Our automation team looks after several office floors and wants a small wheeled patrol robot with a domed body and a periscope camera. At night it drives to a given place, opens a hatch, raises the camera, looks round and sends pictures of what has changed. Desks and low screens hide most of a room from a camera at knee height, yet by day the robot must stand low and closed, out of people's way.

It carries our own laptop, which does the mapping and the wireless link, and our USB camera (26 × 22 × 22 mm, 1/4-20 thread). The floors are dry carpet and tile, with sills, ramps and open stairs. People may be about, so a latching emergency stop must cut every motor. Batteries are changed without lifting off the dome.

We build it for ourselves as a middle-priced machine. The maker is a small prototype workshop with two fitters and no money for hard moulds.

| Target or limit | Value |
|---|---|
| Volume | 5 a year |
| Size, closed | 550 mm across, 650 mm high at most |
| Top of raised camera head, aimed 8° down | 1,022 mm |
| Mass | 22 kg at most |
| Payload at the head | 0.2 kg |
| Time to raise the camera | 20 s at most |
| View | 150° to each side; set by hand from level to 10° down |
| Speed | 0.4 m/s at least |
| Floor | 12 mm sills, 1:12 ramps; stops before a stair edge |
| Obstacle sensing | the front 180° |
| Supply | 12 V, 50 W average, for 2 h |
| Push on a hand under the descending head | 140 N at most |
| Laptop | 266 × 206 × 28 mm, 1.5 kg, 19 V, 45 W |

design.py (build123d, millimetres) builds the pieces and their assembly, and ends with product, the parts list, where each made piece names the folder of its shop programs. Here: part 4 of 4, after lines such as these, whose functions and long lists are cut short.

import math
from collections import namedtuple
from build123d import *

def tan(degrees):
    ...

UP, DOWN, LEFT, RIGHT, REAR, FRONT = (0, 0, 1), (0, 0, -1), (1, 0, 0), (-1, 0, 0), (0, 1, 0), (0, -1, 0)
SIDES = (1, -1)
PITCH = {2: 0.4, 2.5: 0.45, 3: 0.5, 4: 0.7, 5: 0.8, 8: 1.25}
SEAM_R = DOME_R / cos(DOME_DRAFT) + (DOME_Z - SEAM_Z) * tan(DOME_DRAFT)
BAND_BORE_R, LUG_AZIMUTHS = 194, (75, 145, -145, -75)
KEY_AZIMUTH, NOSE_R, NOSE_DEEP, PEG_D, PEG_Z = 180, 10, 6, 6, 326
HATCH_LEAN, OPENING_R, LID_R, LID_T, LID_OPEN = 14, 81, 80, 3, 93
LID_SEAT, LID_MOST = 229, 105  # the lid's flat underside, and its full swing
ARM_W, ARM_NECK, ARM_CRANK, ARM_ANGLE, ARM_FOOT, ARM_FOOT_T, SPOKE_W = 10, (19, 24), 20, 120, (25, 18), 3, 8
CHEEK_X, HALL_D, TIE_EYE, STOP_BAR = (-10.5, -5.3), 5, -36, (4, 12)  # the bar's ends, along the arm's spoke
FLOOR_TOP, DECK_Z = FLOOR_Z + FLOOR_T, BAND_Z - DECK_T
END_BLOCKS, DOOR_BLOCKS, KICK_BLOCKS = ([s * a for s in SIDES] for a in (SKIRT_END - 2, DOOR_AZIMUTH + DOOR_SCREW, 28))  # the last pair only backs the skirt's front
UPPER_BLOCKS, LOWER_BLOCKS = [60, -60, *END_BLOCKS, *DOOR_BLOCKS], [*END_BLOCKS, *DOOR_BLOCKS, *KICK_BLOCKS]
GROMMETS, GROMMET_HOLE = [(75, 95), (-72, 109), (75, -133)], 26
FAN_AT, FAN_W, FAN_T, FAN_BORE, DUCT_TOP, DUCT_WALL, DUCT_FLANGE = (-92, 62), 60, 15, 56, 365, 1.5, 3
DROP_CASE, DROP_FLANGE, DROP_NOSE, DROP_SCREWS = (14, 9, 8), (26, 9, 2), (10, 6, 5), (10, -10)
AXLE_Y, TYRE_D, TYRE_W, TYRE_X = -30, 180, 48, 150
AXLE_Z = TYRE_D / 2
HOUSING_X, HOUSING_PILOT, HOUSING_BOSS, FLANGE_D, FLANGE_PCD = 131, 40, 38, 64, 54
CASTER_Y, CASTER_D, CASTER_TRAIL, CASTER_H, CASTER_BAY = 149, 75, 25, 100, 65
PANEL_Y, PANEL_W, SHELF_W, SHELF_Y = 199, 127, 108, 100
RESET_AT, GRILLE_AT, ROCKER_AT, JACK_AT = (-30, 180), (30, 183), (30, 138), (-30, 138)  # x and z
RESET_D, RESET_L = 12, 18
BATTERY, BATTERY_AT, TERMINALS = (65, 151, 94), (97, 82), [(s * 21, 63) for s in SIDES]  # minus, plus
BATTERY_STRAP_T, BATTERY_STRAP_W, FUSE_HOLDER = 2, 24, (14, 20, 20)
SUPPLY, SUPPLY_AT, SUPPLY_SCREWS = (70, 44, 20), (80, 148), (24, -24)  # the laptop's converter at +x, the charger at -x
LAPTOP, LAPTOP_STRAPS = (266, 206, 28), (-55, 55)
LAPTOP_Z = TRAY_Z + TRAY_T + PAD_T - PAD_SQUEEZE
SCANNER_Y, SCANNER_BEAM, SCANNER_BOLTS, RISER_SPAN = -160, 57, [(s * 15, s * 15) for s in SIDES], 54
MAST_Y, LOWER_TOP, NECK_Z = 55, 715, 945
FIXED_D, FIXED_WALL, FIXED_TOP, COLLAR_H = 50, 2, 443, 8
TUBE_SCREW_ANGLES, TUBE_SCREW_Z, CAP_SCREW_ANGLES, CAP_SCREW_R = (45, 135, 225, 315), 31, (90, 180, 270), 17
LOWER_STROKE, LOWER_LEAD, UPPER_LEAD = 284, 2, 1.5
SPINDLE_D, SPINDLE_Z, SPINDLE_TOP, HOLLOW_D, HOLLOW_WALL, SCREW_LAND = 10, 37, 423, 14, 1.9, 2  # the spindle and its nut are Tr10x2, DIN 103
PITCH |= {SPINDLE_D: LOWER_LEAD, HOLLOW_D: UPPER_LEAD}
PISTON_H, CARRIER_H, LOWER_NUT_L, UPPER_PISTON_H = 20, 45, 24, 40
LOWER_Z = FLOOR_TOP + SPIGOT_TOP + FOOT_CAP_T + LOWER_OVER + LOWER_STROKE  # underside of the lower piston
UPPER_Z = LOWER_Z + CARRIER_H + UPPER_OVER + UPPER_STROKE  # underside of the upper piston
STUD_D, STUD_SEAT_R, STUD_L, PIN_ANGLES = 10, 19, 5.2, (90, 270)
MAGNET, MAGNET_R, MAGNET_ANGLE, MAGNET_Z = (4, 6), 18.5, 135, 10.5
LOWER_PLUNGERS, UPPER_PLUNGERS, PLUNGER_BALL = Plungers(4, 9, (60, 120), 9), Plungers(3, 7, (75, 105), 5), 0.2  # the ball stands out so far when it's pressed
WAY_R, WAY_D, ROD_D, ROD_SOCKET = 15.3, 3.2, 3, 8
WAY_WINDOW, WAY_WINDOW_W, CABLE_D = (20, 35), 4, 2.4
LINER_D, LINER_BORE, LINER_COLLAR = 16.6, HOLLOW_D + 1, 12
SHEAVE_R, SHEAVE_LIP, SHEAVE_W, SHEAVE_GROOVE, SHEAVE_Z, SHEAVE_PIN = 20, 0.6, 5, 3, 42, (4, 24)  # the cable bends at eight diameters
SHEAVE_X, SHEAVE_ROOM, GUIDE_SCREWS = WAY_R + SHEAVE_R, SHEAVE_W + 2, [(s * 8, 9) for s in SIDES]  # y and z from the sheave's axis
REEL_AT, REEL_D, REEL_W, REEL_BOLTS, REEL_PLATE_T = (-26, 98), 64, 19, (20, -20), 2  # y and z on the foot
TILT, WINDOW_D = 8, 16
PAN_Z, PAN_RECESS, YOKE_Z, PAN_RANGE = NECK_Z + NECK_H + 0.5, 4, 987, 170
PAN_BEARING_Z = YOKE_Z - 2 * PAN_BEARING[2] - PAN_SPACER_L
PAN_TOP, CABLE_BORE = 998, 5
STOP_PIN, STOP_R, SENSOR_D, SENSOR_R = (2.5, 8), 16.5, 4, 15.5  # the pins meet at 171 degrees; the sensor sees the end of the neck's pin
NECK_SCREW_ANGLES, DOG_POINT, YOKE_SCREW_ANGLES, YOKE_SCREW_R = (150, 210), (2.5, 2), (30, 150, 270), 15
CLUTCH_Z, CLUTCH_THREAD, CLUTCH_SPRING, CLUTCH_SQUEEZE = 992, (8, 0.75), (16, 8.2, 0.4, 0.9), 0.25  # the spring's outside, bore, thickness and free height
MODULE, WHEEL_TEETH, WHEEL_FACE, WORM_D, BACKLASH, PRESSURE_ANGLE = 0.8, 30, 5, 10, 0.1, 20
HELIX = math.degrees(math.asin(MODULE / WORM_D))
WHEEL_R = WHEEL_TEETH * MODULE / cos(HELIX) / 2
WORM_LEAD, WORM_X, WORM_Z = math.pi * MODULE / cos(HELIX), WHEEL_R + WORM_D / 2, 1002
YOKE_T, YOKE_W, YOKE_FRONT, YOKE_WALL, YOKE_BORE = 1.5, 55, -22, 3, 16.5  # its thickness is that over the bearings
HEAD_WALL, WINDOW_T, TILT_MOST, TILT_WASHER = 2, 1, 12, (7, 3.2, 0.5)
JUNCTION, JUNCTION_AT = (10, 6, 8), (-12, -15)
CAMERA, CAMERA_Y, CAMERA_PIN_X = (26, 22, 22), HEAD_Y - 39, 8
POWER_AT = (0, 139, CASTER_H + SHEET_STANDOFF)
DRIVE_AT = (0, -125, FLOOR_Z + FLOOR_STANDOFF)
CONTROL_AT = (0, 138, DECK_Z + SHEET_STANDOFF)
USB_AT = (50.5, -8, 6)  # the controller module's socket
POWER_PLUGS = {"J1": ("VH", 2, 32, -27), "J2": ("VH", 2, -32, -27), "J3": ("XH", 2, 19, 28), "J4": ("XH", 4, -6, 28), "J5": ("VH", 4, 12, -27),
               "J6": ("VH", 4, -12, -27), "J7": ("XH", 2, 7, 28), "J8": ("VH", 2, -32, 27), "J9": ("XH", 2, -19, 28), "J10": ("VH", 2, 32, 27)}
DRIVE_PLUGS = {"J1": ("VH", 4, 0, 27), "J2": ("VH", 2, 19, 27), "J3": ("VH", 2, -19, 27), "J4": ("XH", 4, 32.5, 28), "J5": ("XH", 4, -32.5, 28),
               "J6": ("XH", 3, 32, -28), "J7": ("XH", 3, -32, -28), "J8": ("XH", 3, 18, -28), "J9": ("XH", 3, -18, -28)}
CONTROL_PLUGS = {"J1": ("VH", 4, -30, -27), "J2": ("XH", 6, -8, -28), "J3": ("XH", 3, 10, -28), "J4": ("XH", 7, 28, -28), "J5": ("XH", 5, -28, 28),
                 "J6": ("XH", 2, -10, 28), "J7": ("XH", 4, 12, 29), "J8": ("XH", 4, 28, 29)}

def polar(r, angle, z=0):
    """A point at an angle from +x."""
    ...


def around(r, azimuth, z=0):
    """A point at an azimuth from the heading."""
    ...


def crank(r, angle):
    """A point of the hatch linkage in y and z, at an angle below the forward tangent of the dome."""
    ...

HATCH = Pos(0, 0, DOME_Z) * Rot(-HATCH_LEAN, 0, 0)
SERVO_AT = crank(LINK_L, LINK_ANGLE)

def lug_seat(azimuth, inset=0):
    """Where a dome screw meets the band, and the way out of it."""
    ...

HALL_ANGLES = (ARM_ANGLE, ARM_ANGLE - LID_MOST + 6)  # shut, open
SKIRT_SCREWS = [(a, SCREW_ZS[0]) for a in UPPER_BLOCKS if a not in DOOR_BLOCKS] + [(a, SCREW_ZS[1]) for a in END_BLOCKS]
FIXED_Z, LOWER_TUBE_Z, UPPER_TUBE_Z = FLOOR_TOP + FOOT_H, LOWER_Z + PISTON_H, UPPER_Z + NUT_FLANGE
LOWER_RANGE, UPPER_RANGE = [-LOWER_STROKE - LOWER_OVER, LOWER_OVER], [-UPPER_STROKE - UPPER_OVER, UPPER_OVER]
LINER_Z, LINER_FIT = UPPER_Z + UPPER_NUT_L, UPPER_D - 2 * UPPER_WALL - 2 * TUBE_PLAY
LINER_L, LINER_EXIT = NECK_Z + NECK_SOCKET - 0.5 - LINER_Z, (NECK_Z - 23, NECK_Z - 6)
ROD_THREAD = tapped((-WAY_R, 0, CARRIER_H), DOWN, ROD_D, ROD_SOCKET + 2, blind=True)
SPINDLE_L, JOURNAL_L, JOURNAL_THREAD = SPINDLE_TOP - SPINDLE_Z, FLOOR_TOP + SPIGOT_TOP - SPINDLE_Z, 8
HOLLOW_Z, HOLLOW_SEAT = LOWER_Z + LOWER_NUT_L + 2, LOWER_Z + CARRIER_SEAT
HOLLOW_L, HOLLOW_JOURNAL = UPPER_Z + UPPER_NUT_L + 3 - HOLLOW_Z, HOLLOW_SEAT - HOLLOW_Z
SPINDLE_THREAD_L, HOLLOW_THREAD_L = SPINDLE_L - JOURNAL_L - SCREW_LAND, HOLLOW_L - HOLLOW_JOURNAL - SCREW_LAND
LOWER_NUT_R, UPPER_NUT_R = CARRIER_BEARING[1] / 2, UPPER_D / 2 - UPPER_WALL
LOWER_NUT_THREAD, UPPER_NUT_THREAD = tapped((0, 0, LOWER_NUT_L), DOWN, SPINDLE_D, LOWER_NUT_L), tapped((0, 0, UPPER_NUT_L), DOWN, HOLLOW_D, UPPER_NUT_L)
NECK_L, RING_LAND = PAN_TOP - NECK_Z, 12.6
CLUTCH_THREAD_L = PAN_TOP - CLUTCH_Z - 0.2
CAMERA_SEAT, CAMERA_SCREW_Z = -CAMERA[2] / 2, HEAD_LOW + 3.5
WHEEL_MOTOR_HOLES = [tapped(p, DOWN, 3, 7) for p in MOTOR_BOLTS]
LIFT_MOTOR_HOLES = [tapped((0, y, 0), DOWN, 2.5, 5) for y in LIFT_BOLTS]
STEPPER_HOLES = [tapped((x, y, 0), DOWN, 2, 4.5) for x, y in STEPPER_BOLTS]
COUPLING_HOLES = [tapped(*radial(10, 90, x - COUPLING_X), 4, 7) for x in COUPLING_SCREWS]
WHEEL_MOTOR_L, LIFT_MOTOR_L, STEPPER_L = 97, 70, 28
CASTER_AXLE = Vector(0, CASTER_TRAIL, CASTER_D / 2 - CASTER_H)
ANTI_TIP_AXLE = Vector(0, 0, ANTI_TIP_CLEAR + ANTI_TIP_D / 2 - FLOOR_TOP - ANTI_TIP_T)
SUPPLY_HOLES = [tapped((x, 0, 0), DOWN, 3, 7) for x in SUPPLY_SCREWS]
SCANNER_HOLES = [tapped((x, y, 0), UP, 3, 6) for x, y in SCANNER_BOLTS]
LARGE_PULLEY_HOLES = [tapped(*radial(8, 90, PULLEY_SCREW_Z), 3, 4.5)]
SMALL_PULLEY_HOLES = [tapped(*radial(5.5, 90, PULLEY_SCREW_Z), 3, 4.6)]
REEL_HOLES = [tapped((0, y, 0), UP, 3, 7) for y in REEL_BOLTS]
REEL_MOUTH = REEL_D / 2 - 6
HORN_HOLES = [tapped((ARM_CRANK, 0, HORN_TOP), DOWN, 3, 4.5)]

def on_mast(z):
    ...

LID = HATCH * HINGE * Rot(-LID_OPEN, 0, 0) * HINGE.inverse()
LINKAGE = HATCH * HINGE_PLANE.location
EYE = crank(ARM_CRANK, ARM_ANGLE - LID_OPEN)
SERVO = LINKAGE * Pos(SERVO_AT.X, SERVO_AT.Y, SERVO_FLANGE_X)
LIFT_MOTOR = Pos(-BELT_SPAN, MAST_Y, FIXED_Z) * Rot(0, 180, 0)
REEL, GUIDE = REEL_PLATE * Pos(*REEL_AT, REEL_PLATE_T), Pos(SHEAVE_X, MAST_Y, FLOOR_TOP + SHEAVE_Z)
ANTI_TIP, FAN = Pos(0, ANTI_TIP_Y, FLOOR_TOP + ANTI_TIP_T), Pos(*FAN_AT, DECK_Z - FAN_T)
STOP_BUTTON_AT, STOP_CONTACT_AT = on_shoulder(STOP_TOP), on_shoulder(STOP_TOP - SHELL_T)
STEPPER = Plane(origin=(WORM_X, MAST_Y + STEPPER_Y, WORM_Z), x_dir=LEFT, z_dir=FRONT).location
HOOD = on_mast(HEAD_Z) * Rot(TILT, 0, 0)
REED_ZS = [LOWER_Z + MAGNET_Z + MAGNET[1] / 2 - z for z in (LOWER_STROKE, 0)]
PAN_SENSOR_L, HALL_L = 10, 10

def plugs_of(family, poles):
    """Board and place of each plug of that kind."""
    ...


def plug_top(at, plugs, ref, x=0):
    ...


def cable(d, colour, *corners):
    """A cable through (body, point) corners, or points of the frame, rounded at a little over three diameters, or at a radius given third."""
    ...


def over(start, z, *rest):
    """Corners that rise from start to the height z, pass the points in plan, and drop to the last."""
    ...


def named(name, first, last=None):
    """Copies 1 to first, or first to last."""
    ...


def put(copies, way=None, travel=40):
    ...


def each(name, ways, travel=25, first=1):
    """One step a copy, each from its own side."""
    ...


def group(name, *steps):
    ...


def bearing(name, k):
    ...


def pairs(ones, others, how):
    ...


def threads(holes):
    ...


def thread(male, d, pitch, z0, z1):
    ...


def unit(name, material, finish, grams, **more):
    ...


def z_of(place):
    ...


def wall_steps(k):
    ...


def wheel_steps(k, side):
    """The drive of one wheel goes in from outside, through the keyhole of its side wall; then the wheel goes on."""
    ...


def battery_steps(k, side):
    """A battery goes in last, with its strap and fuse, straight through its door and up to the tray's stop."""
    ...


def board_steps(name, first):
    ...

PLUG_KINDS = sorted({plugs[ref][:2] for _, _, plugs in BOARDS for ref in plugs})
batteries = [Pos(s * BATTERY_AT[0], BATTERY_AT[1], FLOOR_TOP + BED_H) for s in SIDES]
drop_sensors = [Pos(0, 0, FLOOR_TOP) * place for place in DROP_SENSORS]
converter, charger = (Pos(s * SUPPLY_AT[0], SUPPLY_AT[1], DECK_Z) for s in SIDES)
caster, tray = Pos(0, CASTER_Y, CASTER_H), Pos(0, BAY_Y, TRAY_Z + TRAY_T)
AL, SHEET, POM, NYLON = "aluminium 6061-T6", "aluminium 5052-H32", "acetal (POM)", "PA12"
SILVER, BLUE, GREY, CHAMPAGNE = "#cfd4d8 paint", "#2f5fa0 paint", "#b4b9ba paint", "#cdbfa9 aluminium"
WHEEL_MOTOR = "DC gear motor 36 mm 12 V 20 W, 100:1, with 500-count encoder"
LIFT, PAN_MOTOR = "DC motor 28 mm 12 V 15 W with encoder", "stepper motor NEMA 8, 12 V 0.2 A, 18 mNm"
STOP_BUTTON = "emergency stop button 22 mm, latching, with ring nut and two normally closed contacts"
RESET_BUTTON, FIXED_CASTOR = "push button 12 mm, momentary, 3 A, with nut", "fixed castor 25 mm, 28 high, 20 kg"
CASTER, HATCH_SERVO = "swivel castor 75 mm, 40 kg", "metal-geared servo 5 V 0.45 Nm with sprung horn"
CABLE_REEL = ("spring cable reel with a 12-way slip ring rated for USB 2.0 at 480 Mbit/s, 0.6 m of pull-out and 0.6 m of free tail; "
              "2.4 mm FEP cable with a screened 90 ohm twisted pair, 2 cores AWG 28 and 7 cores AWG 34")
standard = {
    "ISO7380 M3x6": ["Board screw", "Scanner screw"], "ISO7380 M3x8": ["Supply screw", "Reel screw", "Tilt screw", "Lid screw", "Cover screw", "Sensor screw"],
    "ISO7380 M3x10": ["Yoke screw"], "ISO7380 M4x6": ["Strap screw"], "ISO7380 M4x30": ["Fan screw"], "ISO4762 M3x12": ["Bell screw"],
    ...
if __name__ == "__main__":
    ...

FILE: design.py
    makes = [
        ("ABS", SILVER, ["Dome", "Band"]), (NYLON, SILVER, ["Lid", "Hatch frame", "Dome key", "Stop post"]), (NYLON, GREY, ["Hood", "Head floor"]), (NYLON, "#e0ac10 paint", ["Hub"]),
        (NYLON, "black plastic", ["Dome lug", "Cable guide", "Belt cover", "Tube liner", "Battery tray", "Air duct"]),
        (SHEET, BLUE, ["Skirt", "Battery door", "Side wall", "Rear frame"]), (SHEET, "black paint", ["Floor plate", "Deck", "Laptop tray", "Scanner riser"]),
        (SHEET, "aluminium", ["Battery strap", "Laptop strap", "Bearing retainer", "Reel plate", "Hatch link"]),
        (AL, "aluminium", ["Skirt block", "Caster post", "Tray post", "Bearing housing", "Motor bell", "Housing spacer", "Axle spacer", "Hub bush", "Mast foot",
                           "Pulley spacer", "Mast brace", "Carrier spacer", "Spindle spacer", "Pan spacer", "Hinge arm", "Yoke"]),
        (AL, "black paint", ["Fixed tube"]), (AL, CHAMPAGNE, ["Lower tube", "Upper tube", "Neck", "Pan housing"]),
        (POM, "white plastic", ["Lower piston", "Upper piston", "Lower collar", "Upper collar", "Guide stud", "Foot cap", "Cable sheave"]),
        ("steel C45", "steel", ["Spindle", "Hollow screw"]), ("phosphor bronze", "bronze", ["Lower nut", "Upper nut"]),
        ("stainless steel 303", "stainless steel", ["Axle", "Worm"]), ("stainless steel 304", "stainless steel", ["Guide rod"]), ("brass C360", "brass", ["Worm wheel"]),
        ("foam", "black foam", ["Battery pad", "Laptop pad", "Hatch seal"]), ("felt", "grey felt", ["Lower wiper", "Upper wiper"]), ("acrylic", "clear", ["Window"]),
        ("FR4", "green plastic", ["Power board", "Drive board", "Mast board"]),
    ]
    pieces = {name: {"folder": name.lower().replace(" ", "_"), "material": material, "finish": finish} for material, finish, names in makes for name in names}
    pieces |= {name: {"bought": size} for size, names in standard.items() for name in names}
    for name in ("Dome screw", "Tilt screw", "Lid screw", "Stage screw", "Hub screw"):
        pieces[name]["finish"] = "stainless steel"
    pieces["Guide rod"]["threads"], pieces["Lower piston"]["threads"] = thread(True, ROD_D, PITCH[ROD_D], 0, ROD_SOCKET), threads([ROD_THREAD])
    pieces["Neck"]["threads"] = thread(True, *CLUTCH_THREAD, NECK_L, NECK_L - CLUTCH_THREAD_L)
    pieces["Spindle"]["threads"] = thread(True, 8, PITCH[8], 0, JOURNAL_THREAD) + thread(True, SPINDLE_D, LOWER_LEAD, SPINDLE_L, SPINDLE_L - SPINDLE_THREAD_L)
    pieces["Hollow screw"]["threads"] = thread(True, HOLLOW_D, UPPER_LEAD, HOLLOW_L, HOLLOW_L - HOLLOW_THREAD_L)
    pieces["Lower nut"]["threads"], pieces["Upper nut"]["threads"] = threads([LOWER_NUT_THREAD]), threads([UPPER_NUT_THREAD])
    for name in ("Dome", "Band"):
        pieces[name]["inside"] = "black paint"
    pieces |= {f"Plug {family}{poles}": unit(f"JST {family} header with plug, {poles} poles", "PA6", "white plastic", 0.4 * poles) for family, poles in PLUG_KINDS}
    pieces |= {
        "Tyre": unit("foam-filled tyre 180 x 48", "rubber", "#33322e rubber", 620),
        "Key": unit("parallel key DIN 6885 A 4x4x16", "steel C45", "steel", 2),
        "Hub washer": unit("wide washer 5.3x25x1.5", "mild steel S235", "zinc steel", 5.5),
        "Wheel motor": unit(WHEEL_MOTOR, "steel", "steel", 410, threads=threads(WHEEL_MOTOR_HOLES)),
        "Wheel motor shaft": unit(WHEEL_MOTOR, "steel", "steel", 10),
        "Coupling": unit("Oldham coupling 20 x 22, bores 8 and 8, 7 Nm", "steel", "steel", 40, threads=threads(COUPLING_HOLES)),  # hubs and disc as one
        "Caster plate": unit(CASTER, "mild steel S235", "zinc steel", 110),
        "Caster fork": unit(CASTER, "mild steel S235", "zinc steel", 110),
        "Caster wheel": unit(CASTER, "rubber", "dark grey rubber", 80),
        "Anti-tip fork": unit(FIXED_CASTOR, "mild steel S235", "zinc steel", 40),
        "Anti-tip wheel": unit(FIXED_CASTOR, "PA6", "black plastic", 7),
        "Grommet": unit("cable grommet for a 26 mm hole", "rubber", "black rubber", 2),
        "Stop button": unit(STOP_BUTTON, "PA6", "red plastic", 22, threads=thread(True, 22, 1, 0, -14)),
        "Stop contact": unit(STOP_BUTTON, "PA6", "black plastic", 20, threads=thread(False, 22, 1, 0, -13)),
        "Reset button": unit(RESET_BUTTON, "PA6", "blue plastic", 4, threads=thread(True, RESET_D, 0.75, 0, -10)),
        "Reset nut": unit(RESET_BUTTON, "brass C360", "steel", 1.5, threads=thread(False, RESET_D, 0.75, 0, 2.5)),
        # The duct leaves it 7 litres a second, which 45 W warm by under 6 K. Its rotor turns, but is drawn as one with the frame
        "Fan": unit("fan 60 x 15, 12 V 2 W", "PBT-GF30", "black plastic", 35),
        "Drop sensor": unit("infrared distance switch 5 V 5 mA, low while it sees a floor within 100 mm", "PC", "black plastic", 2),
        "Battery": unit("sealed lead battery 12 V 7 Ah, 151 x 65 x 94", "ABS", "dark grey plastic", 2500),
        "Battery fuse": unit("blade fuse 10 A in a holder for a Faston 250 tab", "PA6", "red plastic", 7),
        "Battery screw": unit("knurled thumb screw DIN 464 M4x8", "steel", "zinc steel", 8, threads=thread(True, 4, PITCH[4], 0, -8)),
        "Laptop converter": unit("DC converter 12 V to 19 V, 45 W, potted", AL, "aluminium", 110, threads=threads(SUPPLY_HOLES)),
        "Charger": unit("lead battery charger, 15 to 24 V in, 13.8 V 4 A out, reverse-blocking, potted", AL, "aluminium", 120, threads=threads(SUPPLY_HOLES)),
        "Laptop": unit("laptop 19 V with wireless link and its own battery", "ABS", "dark grey plastic", 1500),
        "Scanner": unit("infrared laser scanner 240 degrees, 4 m, 5 V 2.5 W", "PC", "black plastic", 160, threads=threads(SCANNER_HOLES)),
        "Screw key": unit("parallel key DIN 6885 A 3x3x8", "steel C45", "steel", 0.5),
        "Circlip": unit("circlip DIN 471 12x1", "spring steel", "blackened steel", 0.5, flexible=True),
        "Large pulley": unit("GT2 pulley without flanges, 60 teeth, bore 8", AL, "aluminium", 30, threads=threads(LARGE_PULLEY_HOLES)),
        "Small pulley": unit("GT2 pulley, 12 teeth, bore 3", AL, "aluminium", 2.5, threads=threads(SMALL_PULLEY_HOLES)),
        "Belt": unit("toothed belt GT2 160 x 6", "rubber", "black rubber", 1.5),  # the teeth of belt and pulleys aren't drawn
        "Lift motor": unit(LIFT, "steel", "steel", 180, threads=threads(LIFT_MOTOR_HOLES)),
        "Lift motor shaft": unit(LIFT, "steel", "steel", 1.4),
        "Cable reel": unit(CABLE_REEL, "ABS", "black plastic", 90, threads=threads(REEL_HOLES)),
        **{name: unit(f"spring plunger M{size.m} x {size.length} with acetal ball, stroke {stroke}, {newtons} N", "stainless steel 303", "stainless steel", grams,
                      threads=thread(True, size.m, PITCH[size.m], PLUNGER_BALL, PLUNGER_BALL + size.length))
           for name, size, stroke, newtons, grams in (("Lower plunger", LOWER_PLUNGERS, 0.8, 14, 0.6), ("Upper plunger", UPPER_PLUNGERS, 0.4, 4.5, 0.3))},
        "Cable stop": unit("crimp sleeve for a 2.4 mm cable", "brass C260", "brass", 0.2),  # takes the reel's pull off the head's plug
        "Reed switch": unit("reed switch with band clip for a 50 mm tube", "PA6", "black plastic", 8),  # the clip opens, and is set along the tube
        "Neck screw": unit("set screw with dog point ISO 4028 M4x10", "stainless steel 304", "stainless steel", 0.7,
                           threads=thread(True, 4, PITCH[4], 0, DOG_POINT[1] - 10)),
        "Clutch spring": unit("disc spring DIN 2093 C 16 x 8.2 x 0.4", "spring steel", "blackened steel", 0.5, flexible=True),
        "Stop pin": unit("hardened dowel pin ISO 8734 2.5x8", "bearing steel 100Cr6", "steel", 0.3),
        "Stepper": unit(PAN_MOTOR, "steel", "blackened steel", 55, threads=threads(STEPPER_HOLES)),
        "Stepper shaft": unit(PAN_MOTOR, "steel", "steel", 3),
        "Home sensor": unit("reflective optical sensor 4 mm, 5 V", "PC", "black plastic", 0.5),
        "Head plug": unit("keyed connector, 8 poles in two rows, socket and plug", "PA6", "white plastic", 1),
        "Camera": unit("USB 2.0 colour camera 5 V 1 W with screened socket and plug, 1/4-20 mount", "ABS", "black plastic", 25,
                       threads=thread(False, 6.35, 1.27, CAMERA_SEAT, CAMERA_SEAT + 6)),
        "Camera screw": unit("button head screw 1/4-20 x 5/16", "steel", "zinc steel", 3, threads=thread(True, 6.35, 1.27, 0, -8)),
        "Servo": unit(HATCH_SERVO, "PA6", "black plastic", 21),
        "Servo horn": unit(HATCH_SERVO, AL, "aluminium", 3, threads=threads(HORN_HOLES)),
        "Link screw": unit("shoulder screw 4 x 2.5, M3", "stainless steel 303", "stainless steel", 1.2, threads=thread(True, 3, PITCH[3], 0, -4)),
        "Hinge pin": unit("hinge pin 3 x 25 with two retaining-ring grooves", "stainless steel 303", "stainless steel", 1.3),
        "Hall switch": unit("Hall switch 5 mm, 5 V", "PC", "black plastic", 0.6),
    }

    def wheel_body(k):
        return [*[f"{name}-{k}" for name in ("Axle", "Hub", "Hub bush", "Tyre", "Key", "Hub washer", "Hub screw", "Coupling", "Wheel motor shaft")],
                *[copy for name in ("Wheel bearing inner", "Axle spacer", "Coupling screw") for copy in named(name, 2 * k - 1, 2 * k)]]

    def point(place, *local):
        return (place * Pos(*local)).position

    def power(ref, x=0):
        return plug_top(POWER_AT, POWER_PLUGS, ref, x)

    def drive(ref):
        return plug_top(DRIVE_AT, DRIVE_PLUGS, ref)

    def control(ref, x=0):
        return plug_top(CONTROL_AT, CONTROL_PLUGS, ref, x)

    def through_deck(start, low, grommet, shift, high, end):
        """Corners from start, under the deck to a grommet, and up over to a plug."""
        x, y = Vector(GROMMETS[grommet]).X + shift[0], Vector(GROMMETS[grommet]).Y + shift[1]
        return [start, (start.X, start.Y, low), *over((x, y, low), high, end)]

    def to_laptop(side, y, z):
        """The last corners of a USB lead, from the height z beside the tray."""
        port = LAPTOP_Z + 10
        return [(side * 165, y, z), (side * 165, y, port), (side * LAPTOP[0] / 2, y, port)]

    def from_hatch(x, z, pin):
        """Corners through the hatch frame's eye, and down in a loop long enough to lift the dome and pull the plug."""
        turn = point(SERVO, x, TIE_EYE, 100)
        return [point(SERVO, x, TIE_EYE, z), turn, (turn.X + x, turn.Y + 15, 330 - x), control("J5", pin) + Vector(0, 0, 70 - x), control("J5", pin)]

    def in_head(*corners):
        return [("yoke", (x, MAST_Y + y, z)) for x, y, z in corners]

    def up_the_neck(x):
        return [("upper stage", (x, MAST_Y, z)) for z in (stop_top, PAN_TOP - 5)]

    jx, jy, jz = *JUNCTION_AT, YOKE_Z + YOKE_T + JUNCTION[2]
    mast_axis, hinge_at = [0, MAST_Y, FIXED_Z], list(LINKAGE.position)
    reel_x, reel_top, wall_gap = SHEAVE_X + SHEAVE_R, point(REEL, 0, REEL_D / 2, REEL_W - 5), (UPPER_NUT_R + LINER_D / 2) / 2
    guide_low, head_way = FLOOR_TOP + SHEAVE_Z - SHEAVE_R, WORM_Z + 7
    supply_x, supply_z, stop_out = SUPPLY_AT[0] - SUPPLY[0] / 2, DECK_Z - SUPPLY[2] / 2, z_of(STOP_BUTTON_AT)
    fan_lead, stop_top = point(FAN, FAN_W / 2, 18, FAN_T / 2), LINER_Z + LINER_L
    drive_usb, control_usb = (Vector(at) + Vector(USB_AT) for at in (DRIVE_AT, CONTROL_AT))
    reeds = [point(on_mast(z), polar(FIXED_D / 2 + 4, MAGNET_ANGLE, way * 10)) for z, way in zip(REED_ZS, SIDES)]
    halls = [point(LINKAGE, crank(ARM_CRANK, a) + Vector(0, 0, CHEEK_X[1] - HALL_L)) for a in HALL_ANGLES]
    lid_way, down_hatch, battery_plugs = z_of(LID), -z_of(HATCH), list(zip(batteries, ("J1", "J2")))
    round_mast = [polar(1, a) for a in TUBE_SCREW_ANGLES]

    product = {
        "name": "Indoor patrol robot with periscope camera",
        "yearly": 5,
        "pieces": pieces,
        "bodies": {
            "frame": ["Floor plate-1"],
            "left wheel": wheel_body(1),
            "right wheel": wheel_body(2),
            "caster fork": ["Caster fork-1"],
            "caster wheel": ["Caster wheel-1"],
            "anti-tip wheel": ["Anti-tip wheel-1"],
            "sheave": ["Cable sheave-1"],
            "lift rotor": ["Lift motor shaft-1", "Small pulley-1", "Pulley screw-2"],
            "spindle": ["Spindle-1", "Large pulley-1", "Pulley screw-1", "Pulley spacer-1", "Spindle nut-1", *named("Screw bearing inner", 2)],
            "lower stage": ["Lower tube-1", "Lower piston-1", "Lower nut-1", "Carrier spacer-1", "Guide stud-1", "Stud screw-1", "Mast magnet-1", "Magnet screw-1",
                            "Guide rod-1", "Upper collar-1", "Upper wiper-1", "Nut screw-1", *named("Carrier bearing outer", 2), *named("Stage screw", 8),
                            *named("Upper plunger", 2)],
            "hollow screw": ["Hollow screw-1", "Screw key-1", "Circlip-1", *named("Carrier bearing inner", 2)],
            "upper stage": ["Upper tube-1", "Upper piston-1", "Upper nut-1", "Tube liner-1", "Cable stop-1", "Neck-1", "Stop pin-1", "Spindle spacer-1", "Worm wheel-1",
                            "Clutch spring-1", "Clutch nut-1", *named("Piston screw", 2), *named("Neck screw", 2), *named("Pan bearing inner", 2)],
            "yoke": ["Pan housing-1", "Yoke-1", "Stop pin-2", "Pan spacer-1", "Home sensor-1", "Head plug-1", "Stepper-1", *named("Pan bearing outer", 2),
                     *named("Yoke screw", 3), *named("Stepper screw", 3), *named("Tilt nut", 2), *named("Tilt washer", 2), *named("Tilt screw", 2)],
            "worm": ["Worm-1", "Stepper shaft-1", "Worm screw-1"],
            "head": ["Hood-1", "Head floor-1", "Window-1", "Camera-1", "Camera screw-1", *named("Head screw", 4)],
            "lid": ["Lid-1", "Hinge arm-1", "Hatch magnet-1", "Link screw-1", *named("Lid insert", 2), *named("Lid screw", 2)],
            "link": ["Hatch link-1"],
            "horn": ["Servo horn-1", "Link screw-2"],
        },
        # Set screws in metal, plungers, hub and link screws, and the nuts of spindle and clutch also get thread locker, which isn't listed
        "joins": [
            *pairs(named("Wall nut", 12), ["Side wall-1"] * 6 + ["Side wall-2"] * 6, "press"),
            *pairs(named("Panel nut", 2) + named("Caster nut", 4) + named("Standoff", 4), "Rear frame-1", "press"),
            *pairs(named("Standoff", 5, 8) + named("Deck nut", 4), "Deck-1", "press"),
            *pairs(named("Floor standoff", 4), "Floor plate-1", "press"),
            *pairs(named("Tray nut", 4), "Laptop tray-1", "press"),
            *pairs(named("Tilt nut", 2), "Yoke-1", "press"),
            *pairs(named("Wheel bearing inner", 4), ["Axle-1"] * 2 + ["Axle-2"] * 2, "press"),
            *pairs(named("Wheel bearing outer", 4), ["Bearing housing-1"] * 2 + ["Bearing housing-2"] * 2, "press"),
            *pairs(named("Screw bearing outer", 2), "Mast foot-1", "press"),
            *pairs(named("Pan bearing inner", 2) + ["Stop pin-1"], "Neck-1", "press"),
            *pairs(named("Pan bearing outer", 2) + ["Stop pin-2"], "Pan housing-1", "press"),
            *pairs(named("Lug insert", 4), named("Dome lug", 4), "press"),  # all inserts are knurled, and melted in
            *pairs(named("Lid insert", 2), "Lid-1", "press"),
            *pairs(named("Tray insert", 2), named("Battery tray", 2), "press"),
            ["Sheave pin-1", "Cable guide-1", "press"],
            *pairs(named("Battery fuse", 2), named("Battery", 2), "press"),  # a sprung Faston socket, which pulls off by hand
            *pairs(named("Tyre", 2), named("Hub", 2), "glue"),  # stretched over the rim, and bonded to it by its foam
            *pairs(named("Dome lug", 4) + ["Dome key-1", "Stop post-1", "Hatch frame-1"], "Dome-1", "glue"),
            *pairs(named("Hall switch", 2) + ["Hatch seal-1"], "Hatch frame-1", "glue"),
            *pairs(named("Hub bush", 2), named("Hub", 2), "glue"),
            *pairs(named("Battery pad", 2), named("Battery strap", 2), "glue"),
            *pairs(named("Laptop pad", 2), "Laptop tray-1", "glue"),
            ["Hatch magnet-1", "Hinge arm-1", "glue"], ["Home sensor-1", "Pan housing-1", "glue"], ["Head plug-1", "Yoke-1", "glue"], ["Window-1", "Hood-1", "glue"],
            ["Screw key-1", "Hollow screw-1", "glue"],
            *pairs(named("Grommet", 3), "Deck-1", "snap"),
            ["Main switch-1", "Rear frame-1", "snap"], ["Circlip-1", "Hollow screw-1", "snap"], *pairs(named("Pin clip", 2), "Hinge pin-1", "snap"),
            *pairs(named("Reed switch", 2), "Fixed tube-1", "clamp"),
            # The header is soldered; its plug, drawn as one with it, pulls out
            *[[f"Plug {family}{poles}-{k + 1}", f"{board}-1", "solder"] for family, poles in PLUG_KINDS for k, (board, _) in enumerate(plugs_of(family, poles))],
        ],

        "joints": [
            {"name": "left wheel", "type": "hinge", "on": "frame", "moves": "left wheel", "at": [HOUSING_X, AXLE_Y, AXLE_Z], "axis": LEFT},
            {"name": "right wheel", "type": "hinge", "on": "frame", "moves": "right wheel", "at": [-HOUSING_X, AXLE_Y, AXLE_Z], "axis": LEFT},
            {"name": "caster swivel", "type": "hinge", "on": "frame", "moves": "caster fork", "at": [0, CASTER_Y, CASTER_H - 12], "axis": UP},
            {"name": "caster wheel", "type": "hinge", "on": "caster fork", "moves": "caster wheel", "at": list(point(caster, CASTER_AXLE)), "axis": LEFT},
            {"name": "anti-tip wheel", "type": "hinge", "on": "frame", "moves": "anti-tip wheel", "at": list(point(ANTI_TIP, ANTI_TIP_AXLE)), "axis": LEFT},
            {"name": "sheave", "type": "hinge", "on": "frame", "moves": "sheave", "at": list(GUIDE.position), "axis": REAR},
            # The mast runs only while the Hall switch sees the hatch open, and comes down only after the head has homed on its sensor and turned straight ahead
            # A reed switch closes some 5 before each end of the stroke; from there the mast creeps on its encoder, and halts short of the stop by the overtravel
            {"name": "mast", "type": "slide", "on": "frame", "moves": "lower stage", "at": mast_axis, "axis": UP, "range": LOWER_RANGE,
             "after": {"pan": 0, "hatch": 0}},
            {"name": "upper mast", "type": "slide", "on": "lower stage", "moves": "upper stage", "at": [0, MAST_Y, LOWER_TOP], "axis": UP, "range": UPPER_RANGE},
            {"name": "spindle", "type": "hinge", "on": "frame", "moves": "spindle", "at": mast_axis, "axis": UP},
            {"name": "hollow screw", "type": "hinge", "on": "lower stage", "moves": "hollow screw", "at": [0, MAST_Y, HOLLOW_SEAT], "axis": UP},
            {"name": "lift rotor", "type": "hinge", "on": "frame", "moves": "lift rotor", "at": list(LIFT_MOTOR.position), "axis": UP},
            {"name": "pan", "type": "hinge", "on": "upper stage", "moves": "yoke", "at": [0, MAST_Y, PAN_BEARING_Z], "axis": UP, "range": [-PAN_RANGE, PAN_RANGE]},
            {"name": "worm", "type": "hinge", "on": "yoke", "moves": "worm", "at": list(STEPPER.position), "axis": REAR},
            {"name": "tilt", "type": "hinge", "on": "yoke", "moves": "head", "at": list(HOOD.position), "axis": LEFT, "range": [-TILT, TILT_MOST - TILT],
             "holds_by": ["Yoke-1", "Hood-1"]},
            {"name": "hatch", "type": "hinge", "on": "frame", "moves": "lid", "at": hinge_at, "axis": RIGHT, "range": [-LID_OPEN, LID_MOST - LID_OPEN],
             "after": {"mast": -LOWER_STROKE}},
            {"name": "link", "type": "hinge", "on": "lid", "moves": "link", "at": list(point(LINKAGE, EYE.X, EYE.Y, ARM_W / 2 + 1)), "axis": RIGHT},
            {"name": "horn", "type": "hinge", "on": "frame", "moves": "horn", "at": list(SERVO.position), "axis": RIGHT},
        ],
        "loops": [{"between": ["link", "horn"], "at": list(point(LINKAGE, EYE + SERVO_AT + Vector(0, 0, ARM_W / 2 + 1))), "axis": RIGHT}],
        "stops": [
            {"joint": "mast", "at": LOWER_RANGE[1], "between": ["Lower piston-1", "Lower collar-1"]},
            {"joint": "mast", "at": LOWER_RANGE[0], "between": ["Lower piston-1", "Foot cap-1"]},
            {"joint": "upper mast", "at": UPPER_RANGE[1], "between": ["Upper piston-1", "Upper collar-1"]},
            {"joint": "upper mast", "at": UPPER_RANGE[0], "between": ["Upper piston-1", "Lower piston-1"]},
            *[{"joint": "tilt", "at": tilt - TILT, "between": ["Hood-1", "Yoke-1"]} for tilt in (0, TILT_MOST)],
            {"joint": "hatch", "at": LID_MOST - LID_OPEN, "between": ["Hinge arm-1", "Hatch frame-1"]},
        ],
        "couples": [
            {"follows": "spindle", "drive": "mast", "ratio": -360 / LOWER_LEAD, "between": ["Spindle-1", "Lower nut-1"]},
            {"follows": "hollow screw", "drive": "spindle", "ratio": 1, "between": ["Screw key-1", "Spindle-1"]},
            {"follows": "upper mast", "drive": "hollow screw", "ratio": -UPPER_LEAD / 360, "between": ["Upper nut-1", "Hollow screw-1"]},
            {"follows": "lift rotor", "drive": "spindle", "between": ["Small pulley-1", "Large pulley-1"], "belt": "Belt-1"},
            # The stepper's worm walks round the wheel, which stands still unless its clutch slips
            {"follows": "worm", "drive": "pan", "ratio": WHEEL_TEETH, "between": ["Worm-1", "Worm wheel-1"]},
        ],
        "drives": [
            # 28 mNm x 100 x 0.65 at 5000 rpm. The controller ramps starts and stops at the rated torque, 0.21 g, so that the caster stays down; the peak is for sills,
            # up to 15 high, where the map has them. Elsewhere it stops when a wheel meets more than the rated torque. With the mast up it ramps at 0.1 g
            # From full speed it stands 60 after a drop sensor trips, which lies 122 ahead of its wheel; it reverses at 0.1 m/s
            *[{"joint": joint, "by": [f"Wheel motor-{k}", f"Wheel motor shaft-{k}"], "rated": 1.8, "peak": 4, "speed": 300}
              for k, joint in ((1, "left wheel"), (2, "right wheel"))],
            # 40 mNm x 5 at 3400 rpm, on two greased screws that ask 2.1 Nmm for each N on the head
            # Going down the driver gives 1 A, 24 mNm: under 120 N on a trapped hand even at a friction of 0.05. The controller reads the current, and backs off at a stall
            # Creeping to the top it gives at most 0.7 A, 17 mNm, so that the mast can't run hard onto its stop
            # One motor lifts both stages, the head at 39 mm/s; it is listed for the lower one
            {"joint": "mast", "by": ["Lift motor-1", "Lift motor shaft-1"], "rated": 80, "peak": 105, "speed": 22},
            # 14 mNm running and 18 at most, x 30 x 0.3 in a greased worm
            {"joint": "pan", "by": ["Stepper-1", "Stepper shaft-1"], "rated": 0.12, "peak": 0.16, "speed": 60},
            {"joint": "hatch", "by": ["Servo-1", "Servo horn-1"], "rated": 0.3, "peak": 0.45, "speed": 60},
        ],
        "tools": [{"on": "Camera-1", "at": list(point(HOOD, 0, CAMERA_Y, 0)), "payload_kg": 0.2}],
        "rolls": {"along": FRONT, "wheels": [["left wheel", "Tyre-1"], ["right wheel", "Tyre-2"], ["caster wheel", "Caster wheel-1"]]},
        # Supply rails
        #   19 V, 3.4 A from a mains adapter at the charge socket: to the charger, which gives 13.8 V and 4 A at most to power board J8, through a 5 A fuse.
        #   12 V battery: two 7 Ah lead batteries, each fused at its tab, on J1 and J2. The main switch (J3, 0.25 A fuse) turns on a transistor, which cuts all loads
        #     under 10.7 V. Switched on by hand it starts from 11 V; only after a cut-off does it wait for the charger to bring 12.2 V.
        #   12 V motors, 10 A fuse: through relays K1 and K2 in series to the drive board (J5), the mast board (J6) and, by a 0.5 A fuse, the fan (J7, 0.17 A).
        #     The relays hold themselves through the stop button
        #     (J4, 0.5 A fuse). Only the reset button (J9, 1 A slow fuse) closes them again; it charges the capacitors through 4.7 ohms first,
        #     and does nothing if either relay has welded.
        #   12 V logic: 2 A fuse, in the same two cables.
        #   19 V, 45 W for the laptop: from the converter on J10, 5 A fuse. The laptop starts when this rail comes, and shuts down on its own battery when it goes.
        #   5 V: 0.1 A from each controller for its encoders and sensors; two converters of 2 A on the mast board.
        # Loads
        #   Wheel motors, 1.5 A rated and 3.2 A peak: a DRV8874 each (0.2 ohm, 0.5 W and 2 W), drive board J2 and J3; their encoders J4 and J5.
        #   Drop sensors, 5 mA each: drive board J6 to J9; one that is unplugged reads as a drop.
        #   Lift motor, 2 A up and 1 A down, and its encoder: DRV8874, mast board J2. Reed switches: J3.
        #   Pan stepper, 0.2 A, and home sensor: A4988, mast board J4, through the reel and the mast cable's seven thin cores.
        #   Camera, 0.2 A: the mast cable's screened pair and two thick cores (0.07 V in the ground), on five ways of the slip ring;
        #     the screen is unbroken from laptop to camera.
        #   Hatch servo, on 5 V made from the motor rail, and Hall switches: mast board J5. Scanner, 0.5 A, on 5 V made from the motor rail: J6;
        #     its USB lead has no 5 V core, so that it stops with the motors.
        #   Stop button: its lead is unplugged with the dome at mast board J8, and goes on from J7 to the power board.
        #   Both controllers read the motor rail, and drop their commands when it is off; the drive board's also reads the battery, to send the robot home.
        #   Both controllers, the scanner and the camera reach the laptop by USB.
        # Leads of many cores are drawn as one or two, without their USB plugs and ties
        "cables": [
            *[cable(2.6, "red", *over(point(place, *TERMINALS[1], BATTERY[2] + FUSE_HOLDER[2]), 183, power(ref, -2))) for place, ref in battery_plugs],
            *[cable(2.6, "black", *over(point(place, *TERMINALS[0], BATTERY[2] + 6), 170, power(ref, 2))) for place, ref in battery_plugs],
            *[cable(1.8, "red", (ROCKER_AT[0] + s * 3.5, PANEL_Y - 17, ROCKER_AT[1]), (power("J3", s * 1.25).X, power("J3").Y, ROCKER_AT[1]), power("J3", s * 1.25))
              for s in SIDES],
            *[cable(1.8, "blue", (RESET_AT[0] + s * 2.5, PANEL_Y - RESET_L, RESET_AT[1]), (power("J9", s * 1.25).X, power("J9").Y, RESET_AT[1]), power("J9", s * 1.25))
              for s in SIDES],
            cable(3.5, "yellow", *through_deck(power("J4"), 193, 1, (0, 7.5), 272, control("J7"))),
            *[cable(2.5, "yellow", *[point(STOP_CONTACT_AT, s * 7, 0, z) for z in (-34, -75)], (-150, 90, 330 + 3 * s), (-90, 185, 320 + 3 * s),
                    control("J8", s * 2.5) + Vector(0, 0, 100 + 3 * s), control("J8", s * 2.5)) for s in SIDES],
            cable(3, "black", fan_lead, fan_lead + Vector(22, 0, 0), (power("J7").X, power("J7").Y, fan_lead.Z), power("J7")),
            cable(3, "black", (JACK_AT[0], PANEL_Y - 13, JACK_AT[1]), (JACK_AT[0], 176, JACK_AT[1]), (-54, 160, 160), (-54, 160, DECK_Z - SUPPLY[2])),
            *[cable(3, "red", (s * supply_x, 160, supply_z), (power(ref).X, power(ref).Y, supply_z), power(ref)) for s, ref in zip(SIDES, ("J10", "J8"))],
            cable(3.5, "black", point(converter, -1, -SUPPLY[1] / 2, -16), (79, 100, DECK_Z - 16), (79, 100, 292), *to_laptop(1, -42, 292)),
            cable(5, "grey", *over(power("J5"), 200, (38, 80), (38, -60), drive("J1"))),
            cable(5, "grey", *through_deck(power("J6"), 203, 1, (-5, 2), 282, control("J1"))),
            *[cable(3, "red", (drive(ref).X, AXLE_Y - 17.5, AXLE_Z), (drive(ref).X, drive(ref).Y, AXLE_Z), drive(ref)) for ref in ("J2", "J3")],
            *[cable(3, "grey", *over((s * 10, AXLE_Y, AXLE_Z + 15.5), 125, drive(ref))) for s, ref in zip(SIDES, ("J4", "J5"))],
            *[cable(2, "grey", *over(point(place, 0, 0, DROP_CASE[2]), 88, drive(ref))) for place, ref in zip(drop_sensors, ("J6", "J7"))],
            *[cable(2, "grey", point(place, 0, s * DROP_CASE[1] / 2, 4), *[(s * x, y, z) for x, y, z in ((68, 172, 50), (68, -70, 50), (60, -100, 88))],
                    (drive(ref).X, drive(ref).Y, 88), drive(ref)) for s, place, ref in zip(SIDES, drop_sensors[2:], ("J8", "J9"))],
            cable(4, "grey", *through_deck(point(LIFT_MOTOR, 0, 0, -LIFT_MOTOR_L), 180, 1, (5, -4), 294, control("J2"))),
            cable(3, "black", *through_deck(reeds[0], 170, 1, (-3, -6), 303, control("J3", -1.5))),
            cable(3, "black", reeds[1], (reeds[1].X, reeds[1].Y, 330), control("J3", 1.5) + Vector(0, 0, 66), control("J3", 1.5)),
            cable(3.5, "grey", *through_deck(reel_top - Vector(9, 0, 0), 202, 0, (-4, 3), 275, control("J4"))),
            cable(3.5, "black", *through_deck(reel_top, 194, 0, (4, -3), 280, (0, 0, 0))[:4], *to_laptop(1, -60, 280)),
            cable(3.5, "black", drive_usb, (*GROMMETS[2], drive_usb.Z), (*GROMMETS[2], 255), (150, -140, 255), *to_laptop(1, -96, 255)),
            cable(3.5, "black", control_usb, (140, control_usb.Y, control_usb.Z), *to_laptop(1, -78, 265)),
            cable(3.5, "black", (8, SCANNER_Y + 25, 262), (8, -95, 262), *to_laptop(-1, -78, 262)),
            cable(3, "black", (-8, SCANNER_Y + 25, 250), (-8, -110, 250), (-55, -60, 250), (-55, 80, 262), (-50, 140, 262), control("J6") + Vector(0, 0, 18),
                  control("J6")),
            *[cable(1.2, colour, point(SERVO, x, -22, -16), *from_hatch(x, -16, pin)) for colour, x, pin in (("brown", -1.3, 1), ("red", 0, 2.5), ("orange", 1.3, 5))],
            cable(3, "black", halls[0], halls[0] - Vector(21, 0, 0), *from_hatch(5, -27, -1.8)),
            cable(3, "black", halls[1], halls[1] - Vector(27, 0, 0), *from_hatch(-5, -33, -5)),
            # Above its stop only the outer jacket is stripped, so that the cores take the pan's twist: the thin ones go to the head's plug, and the USB lead, still
            # in its screen, to the camera's own. With the neck off, the old cable draws a new one through, and stop and plugs are fitted afterwards
            cable(CABLE_D, "black", (reel_x, MAST_Y, FLOOR_TOP + REEL_AT[1] - REEL_MOUTH), *[("frame", (x, MAST_Y, guide_low), SHEAVE_R) for x in (reel_x, WAY_R)],
                  ("lower stage", (WAY_R, MAST_Y, LOWER_Z + 2)), ("lower stage", (WAY_R, MAST_Y, LOWER_Z + CARRIER_H - 2)),
                  ("upper stage", (WAY_R, MAST_Y, UPPER_Z + 2)), ("upper stage", (WAY_R, MAST_Y, UPPER_Z + WAY_WINDOW[0] + 6)),
                  ("upper stage", (wall_gap, MAST_Y, UPPER_Z + WAY_WINDOW[1])), ("upper stage", (wall_gap, MAST_Y, LINER_EXIT[0] + 2)),
                  ("upper stage", (0, MAST_Y, LINER_EXIT[1])), ("upper stage", (0, MAST_Y, stop_top))),
            cable(1.2, "grey", *up_the_neck(-0.8), *in_head((-0.8, 0, head_way), (jx, jy, head_way), (jx, jy, jz))),
            cable(1.6, "black", *up_the_neck(0.7), *in_head((0.7, 0, head_way - 1), (0.7, -16, head_way - 1)),
                  *[("head", point(HOOD, 0.7, CAMERA_Y + CAMERA[1] / 2 + y, 4)) for y in (6, 0)]),
            *[cable(1.2, colour, *in_head((jx - 3, jy + JUNCTION[1] / 2, z), (jx - 4, 0, z), (jx - 4, 38, z + 4), (WORM_X - 10, 38, z + 4)))
              for colour, z in (("red", jz - 3), ("blue", jz - 1.5))],
            *[cable(1, colour, *in_head((jx + x, jy + JUNCTION[1] / 2, jz - 2), (jx + x - 1.5, 0, jz - 2), (jx + x, SENSOR_R + x, jz - 2), (x, SENSOR_R + x, jz - 2),
                                        (x, SENSOR_R + x, PAN_Z + PAN_RECESS + PAN_SENSOR_L))) for colour, x in (("yellow", -0.6), ("black", 0.6))],
        ],
        "order": [
            put("Floor plate-1"), put(named("Floor standoff", 4), DOWN), put(["Anti-tip fork-1", "Anti-tip wheel-1"], UP), put(named("Anti-tip screw", 4), UP),
            put(named("Drop sensor", 4), UP), put(named("Sensor screw", 8), UP),

            group("upper stage", put("Upper tube-1"), put("Upper nut-1", DOWN), put("Upper piston-1", DOWN, 50), *each("Piston screw", [polar(1, a) for a in PIN_ANGLES]),
                  put("Tube liner-1", UP, 310), put("Cable stop-1", UP, 10)),
            group("hollow screw", put("Hollow screw-1"), put("Screw key-1", REAR, 10), put(bearing("Carrier bearing", 1), DOWN), put(bearing("Carrier bearing", 2), DOWN),
                  put("Circlip-1", DOWN, 10)),
            # The felt wipers are folded, and spring out into their grooves
            group("upper collar", put("Upper collar-1"), put("Upper wiper-1", UP, 10)),
            group("carrier", put("Lower piston-1"), put("@hollow screw", DOWN, 290), put("Carrier spacer-1", DOWN), put("Lower nut-1", DOWN),
                  put("Nut screw-1", FRONT), put("Mast magnet-1", DOWN), put("Magnet screw-1", DOWN)),
            group("lift motor", put(["Lift motor-1", "Lift motor shaft-1"]), put("Small pulley-1", DOWN), put("Pulley screw-2", REAR)),
            group("lower collar", put("Lower collar-1"), put("Lower wiper-1", UP, 10)),
            group("guide", put("Cable guide-1"), put("Cable sheave-1", DOWN), put("Sheave pin-1", REAR)),
            group("reel", put("Reel plate-1"), put("Cable reel-1", LEFT), put(named("Reel screw", 2), RIGHT), put("@guide", RIGHT), put(named("Guide screw", 2), LEFT)),
            group("mast", put("Mast foot-1"), put(bearing("Screw bearing", 1), UP), put(bearing("Screw bearing", 2), UP),
                  put("Foot cap-1", UP), put(named("Cap screw", 3), UP), put("Spindle-1", UP, 70), put("Pulley spacer-1", DOWN, 50),
                  put("Large pulley-1", DOWN), put("Spindle nut-1", DOWN), put("Pulley screw-1", REAR),
                  # The carrier is wound on in the open, where the hollow screw is turned by hand until its key drops into the keyway, and run down onto the foot cap.
                  # With the spindle held, the upper stage is then spun down onto a 1.5 gauge on the lower piston, and on or back to where the rod goes through it.
                  # That times the two stages, before any tube shuts them in. The threads aren't drawn, and the cable is drawn in as the tubes are nested
                  put("@carrier", UP, 60), put("@upper stage", UP, 60), put("Guide rod-1", UP, 280), put("Lower tube-1", UP, 570), put("@upper collar", UP, 290),
                  *each("Stage screw", round_mast * 2), *each("Upper plunger", [polar(1, a) for a in UPPER_PLUNGERS.angles]), put("Fixed tube-1", UP, 900),
                  *each("Tube screw", round_mast), put("Guide stud-1", REAR), put("Stud screw-1", REAR), put("@lower collar", UP, 570), put("Reed switch-1", UP, 880),
                  put("@lift motor", UP), put(named("Lift motor screw", 2), DOWN), put("@reel", LEFT), put(named("Plate screw", 2), LEFT)),
            put("@mast", UP), put(named("Foot screw", 4), DOWN),
            {"put": ["Belt-1"], "in_place": "wound"},  # from below, with the motor slid in: over the small pulley's flange, then onto the large one
            put("Belt cover-1", DOWN), put(named("Cover screw", 2), DOWN),

            *wall_steps(1), *wall_steps(2), put(named("Floor screw", 6), DOWN), *board_steps("Drive board", 5),
            *[group(f"battery tray {k}", put(f"Battery tray-{k}"), put(f"Tray insert-{k}", UP)) for k in (1, 2)],
            put("@battery tray 1", UP), put("@battery tray 2", UP), put(named("Tray screw", 4), UP),
            put(named("Caster post", 2), UP), put(named("Foot screw", 5, 6), DOWN),
            group("rear frame", put("Rear frame-1"), put(named("Panel nut", 2), DOWN, 10), put(named("Caster nut", 4), UP, 10), put(named("Standoff", 4), DOWN),
                  put(["Caster plate-1", "Caster fork-1", "Caster wheel-1"], DOWN), put(named("Caster screw", 4), DOWN), *board_steps("Power board", 1),
                  put(["Reset button-1", "Main switch-1", "Charge socket-1"], REAR), put(["Reset nut-1", "Socket nut-1"], FRONT, 18)),
            put("@rear frame", UP, 150), put(named("Shelf screw", 2), UP),
            group("skirt", put("Skirt-1"), *each("Skirt block", [around(-1, a) for a in UPPER_BLOCKS[:4]]),
                  *each("Skirt block", [around(-1, a) for a in END_BLOCKS], first=7), *each("Skirt screw", [around(1, a) for a, _ in SKIRT_SCREWS])),
            put(named("Skirt block", 9, 12), UP), put("@skirt", UP, 200), put(named("Floor screw", 7, 12), DOWN),
            *wheel_steps(1, 1), *wheel_steps(2, -1),

            group("deck", put("Deck-1"), put(named("Standoff", 5, 8) + named("Deck nut", 4), DOWN), put(named("Grommet", 3) + named("Tray post", 4), UP),
                  put(named("Post screw", 4), DOWN), put(["Laptop converter-1", "Charger-1"], DOWN), put(named("Supply screw", 4), UP),
                  put("Air duct-1", UP), put("Fan-1", DOWN), put(named("Fan screw", 4), UP), put(named("Fan nut", 4), DOWN, 15)),
            put("@deck", UP, 750), put(named("Deck screw", 8), UP), put("Mast brace-1", UP, 750), put(named("Brace screw", 2), UP),
            put("Reed switch-2", UP, 600), *each("Collar screw", round_mast), *each("Lower plunger", [polar(1, a) for a in LOWER_PLUNGERS.angles]),
            put("Band-1", UP, 750), *each("Skirt block", [around(1, a) for a in DOOR_BLOCKS], first=5), put(named("Band screw", 6), UP), *board_steps("Mast board", 9),
            group("scanner", put("Scanner riser-1"), put("Scanner-1", UP), put(named("Scanner screw", 2), DOWN)),
            put("@scanner", UP, 100), put(named("Riser screw", 2), UP),
            group("tray", put("Laptop tray-1"), put(named("Tray nut", 4), DOWN), put(named("Laptop pad", 2), UP)),
            put("@tray", FRONT, 300), put(named("Post screw", 5, 8), UP),
            put("Laptop-1", UP), put(named("Laptop strap", 2), UP), put(named("Strap screw", 4), UP),

            group("pan housing", put("Pan housing-1"), put("Stop pin-2", DOWN), put(bearing("Pan bearing", 1), UP), put(["Pan spacer-1", "Spindle spacer-1"], UP),
                  put(bearing("Pan bearing", 2), UP), put("Home sensor-1", UP)),
            group("yoke", put("Yoke-1"), *each("Tilt nut", [RIGHT, LEFT], 5), put("Head plug-1", UP)),
            group("hood", put("Hood-1"), put("Window-1", point(HOOD, FRONT) - HOOD.position)),
            group("camera", put("Head floor-1"), put("Camera-1", z_of(HOOD)), put("Camera screw-1", -z_of(HOOD))),
            # On the mast the head's floor hangs on the tube, and the hood stays off, until the cable is plugged in
            group("head", put("Neck-1"), put("Stop pin-1", UP), put("@pan housing", UP, 50), put("@yoke", UP), put(named("Yoke screw", 3), UP),
                  put(["Stepper-1", "Stepper shaft-1"], REAR), put(named("Stepper screw", 3), FRONT), put("Worm-1", FRONT), put("Worm screw-1", UP),
                  put("Worm wheel-1", UP, 30) | {"lead": math.tau * WHEEL_R / tan(HELIX), "at": mast_axis}, put("Clutch spring-1", UP), put("Clutch nut-1", UP),
                  put("@hood", UP, 50), *each("Tilt washer", [LEFT, RIGHT]), *each("Tilt screw", [LEFT, RIGHT]),
                  put("@camera", -z_of(HOOD), 60), put(named("Head screw", 4), -z_of(HOOD))),
            put("@head", UP), *each("Neck screw", [polar(1, a) for a in NECK_SCREW_ANGLES]),

            *[group(f"lug {k + 1}", put(f"Dome lug-{k + 1}"), put(f"Lug insert-{k + 1}", lug_seat(a)[1])) for k, a in enumerate(LUG_AZIMUTHS)],
            group("hatch frame", put("Hatch frame-1"), put("Hatch seal-1", -down_hatch), put(named("Hall switch", 2), RIGHT, 12), put(["Servo-1", "Servo horn-1"], LEFT),
                  put(named("Servo screw", 2), LEFT), put("Hatch link-1", LEFT), put("Link screw-2", LEFT)),
            group("arm", put("Hinge arm-1"), put("Hatch magnet-1", RIGHT)),
            group("lid", put("Lid-1"), put(named("Lid insert", 2), -lid_way)),
            group("dome", put("Dome-1"), put("Dome key-1", around(-1, KEY_AZIMUTH)), put("Stop post-1", stop_out), put("Stop button-1", stop_out),
                  put("Stop contact-1", -stop_out, 75),
                  put("@hatch frame", down_hatch, 100), put("@arm", point(LINKAGE, EYE.normalized()) - LINKAGE.position, 60), put("Hinge pin-1", LEFT, 24),
                  put(named("Pin clip", 2), -Plane(LINKAGE).y_dir, 10), put("Link screw-1", LEFT, 10), put("@lid", lid_way), put(named("Lid screw", 2), -lid_way)),
            *[put(f"@lug {k + 1}", around(-1, a), 20) for k, a in enumerate(LUG_AZIMUTHS)], *each("Dome screw", [lug_seat(a)[1] for a in LUG_AZIMUTHS]),
            put("@dome", UP, 750),

            *battery_steps(1, 1), *battery_steps(2, -1),
        ],
        "show": [
            {"move": {"pan": 120}, "seconds": 0.7}, {"move": {"pan": -120}, "seconds": 1}, {"move": {"pan": 0}, "seconds": 0.6},
            {"move": {"mast": -LOWER_STROKE}, "seconds": 1.1}, {"move": {"hatch": -LID_OPEN}, "seconds": 0.6}, {"move": {"roll": 400}, "seconds": 1.2},
            {"move": {"hatch": 0}, "seconds": 0.6}, {"move": {"mast": 0}, "seconds": 1.1},
        ],
        "spec": {"size": [2 * SEAM_R, 2 * SEAM_R, 1022], "grams": 19500, "volts": 12, "watts": 50, "run_hours": 2},
    }
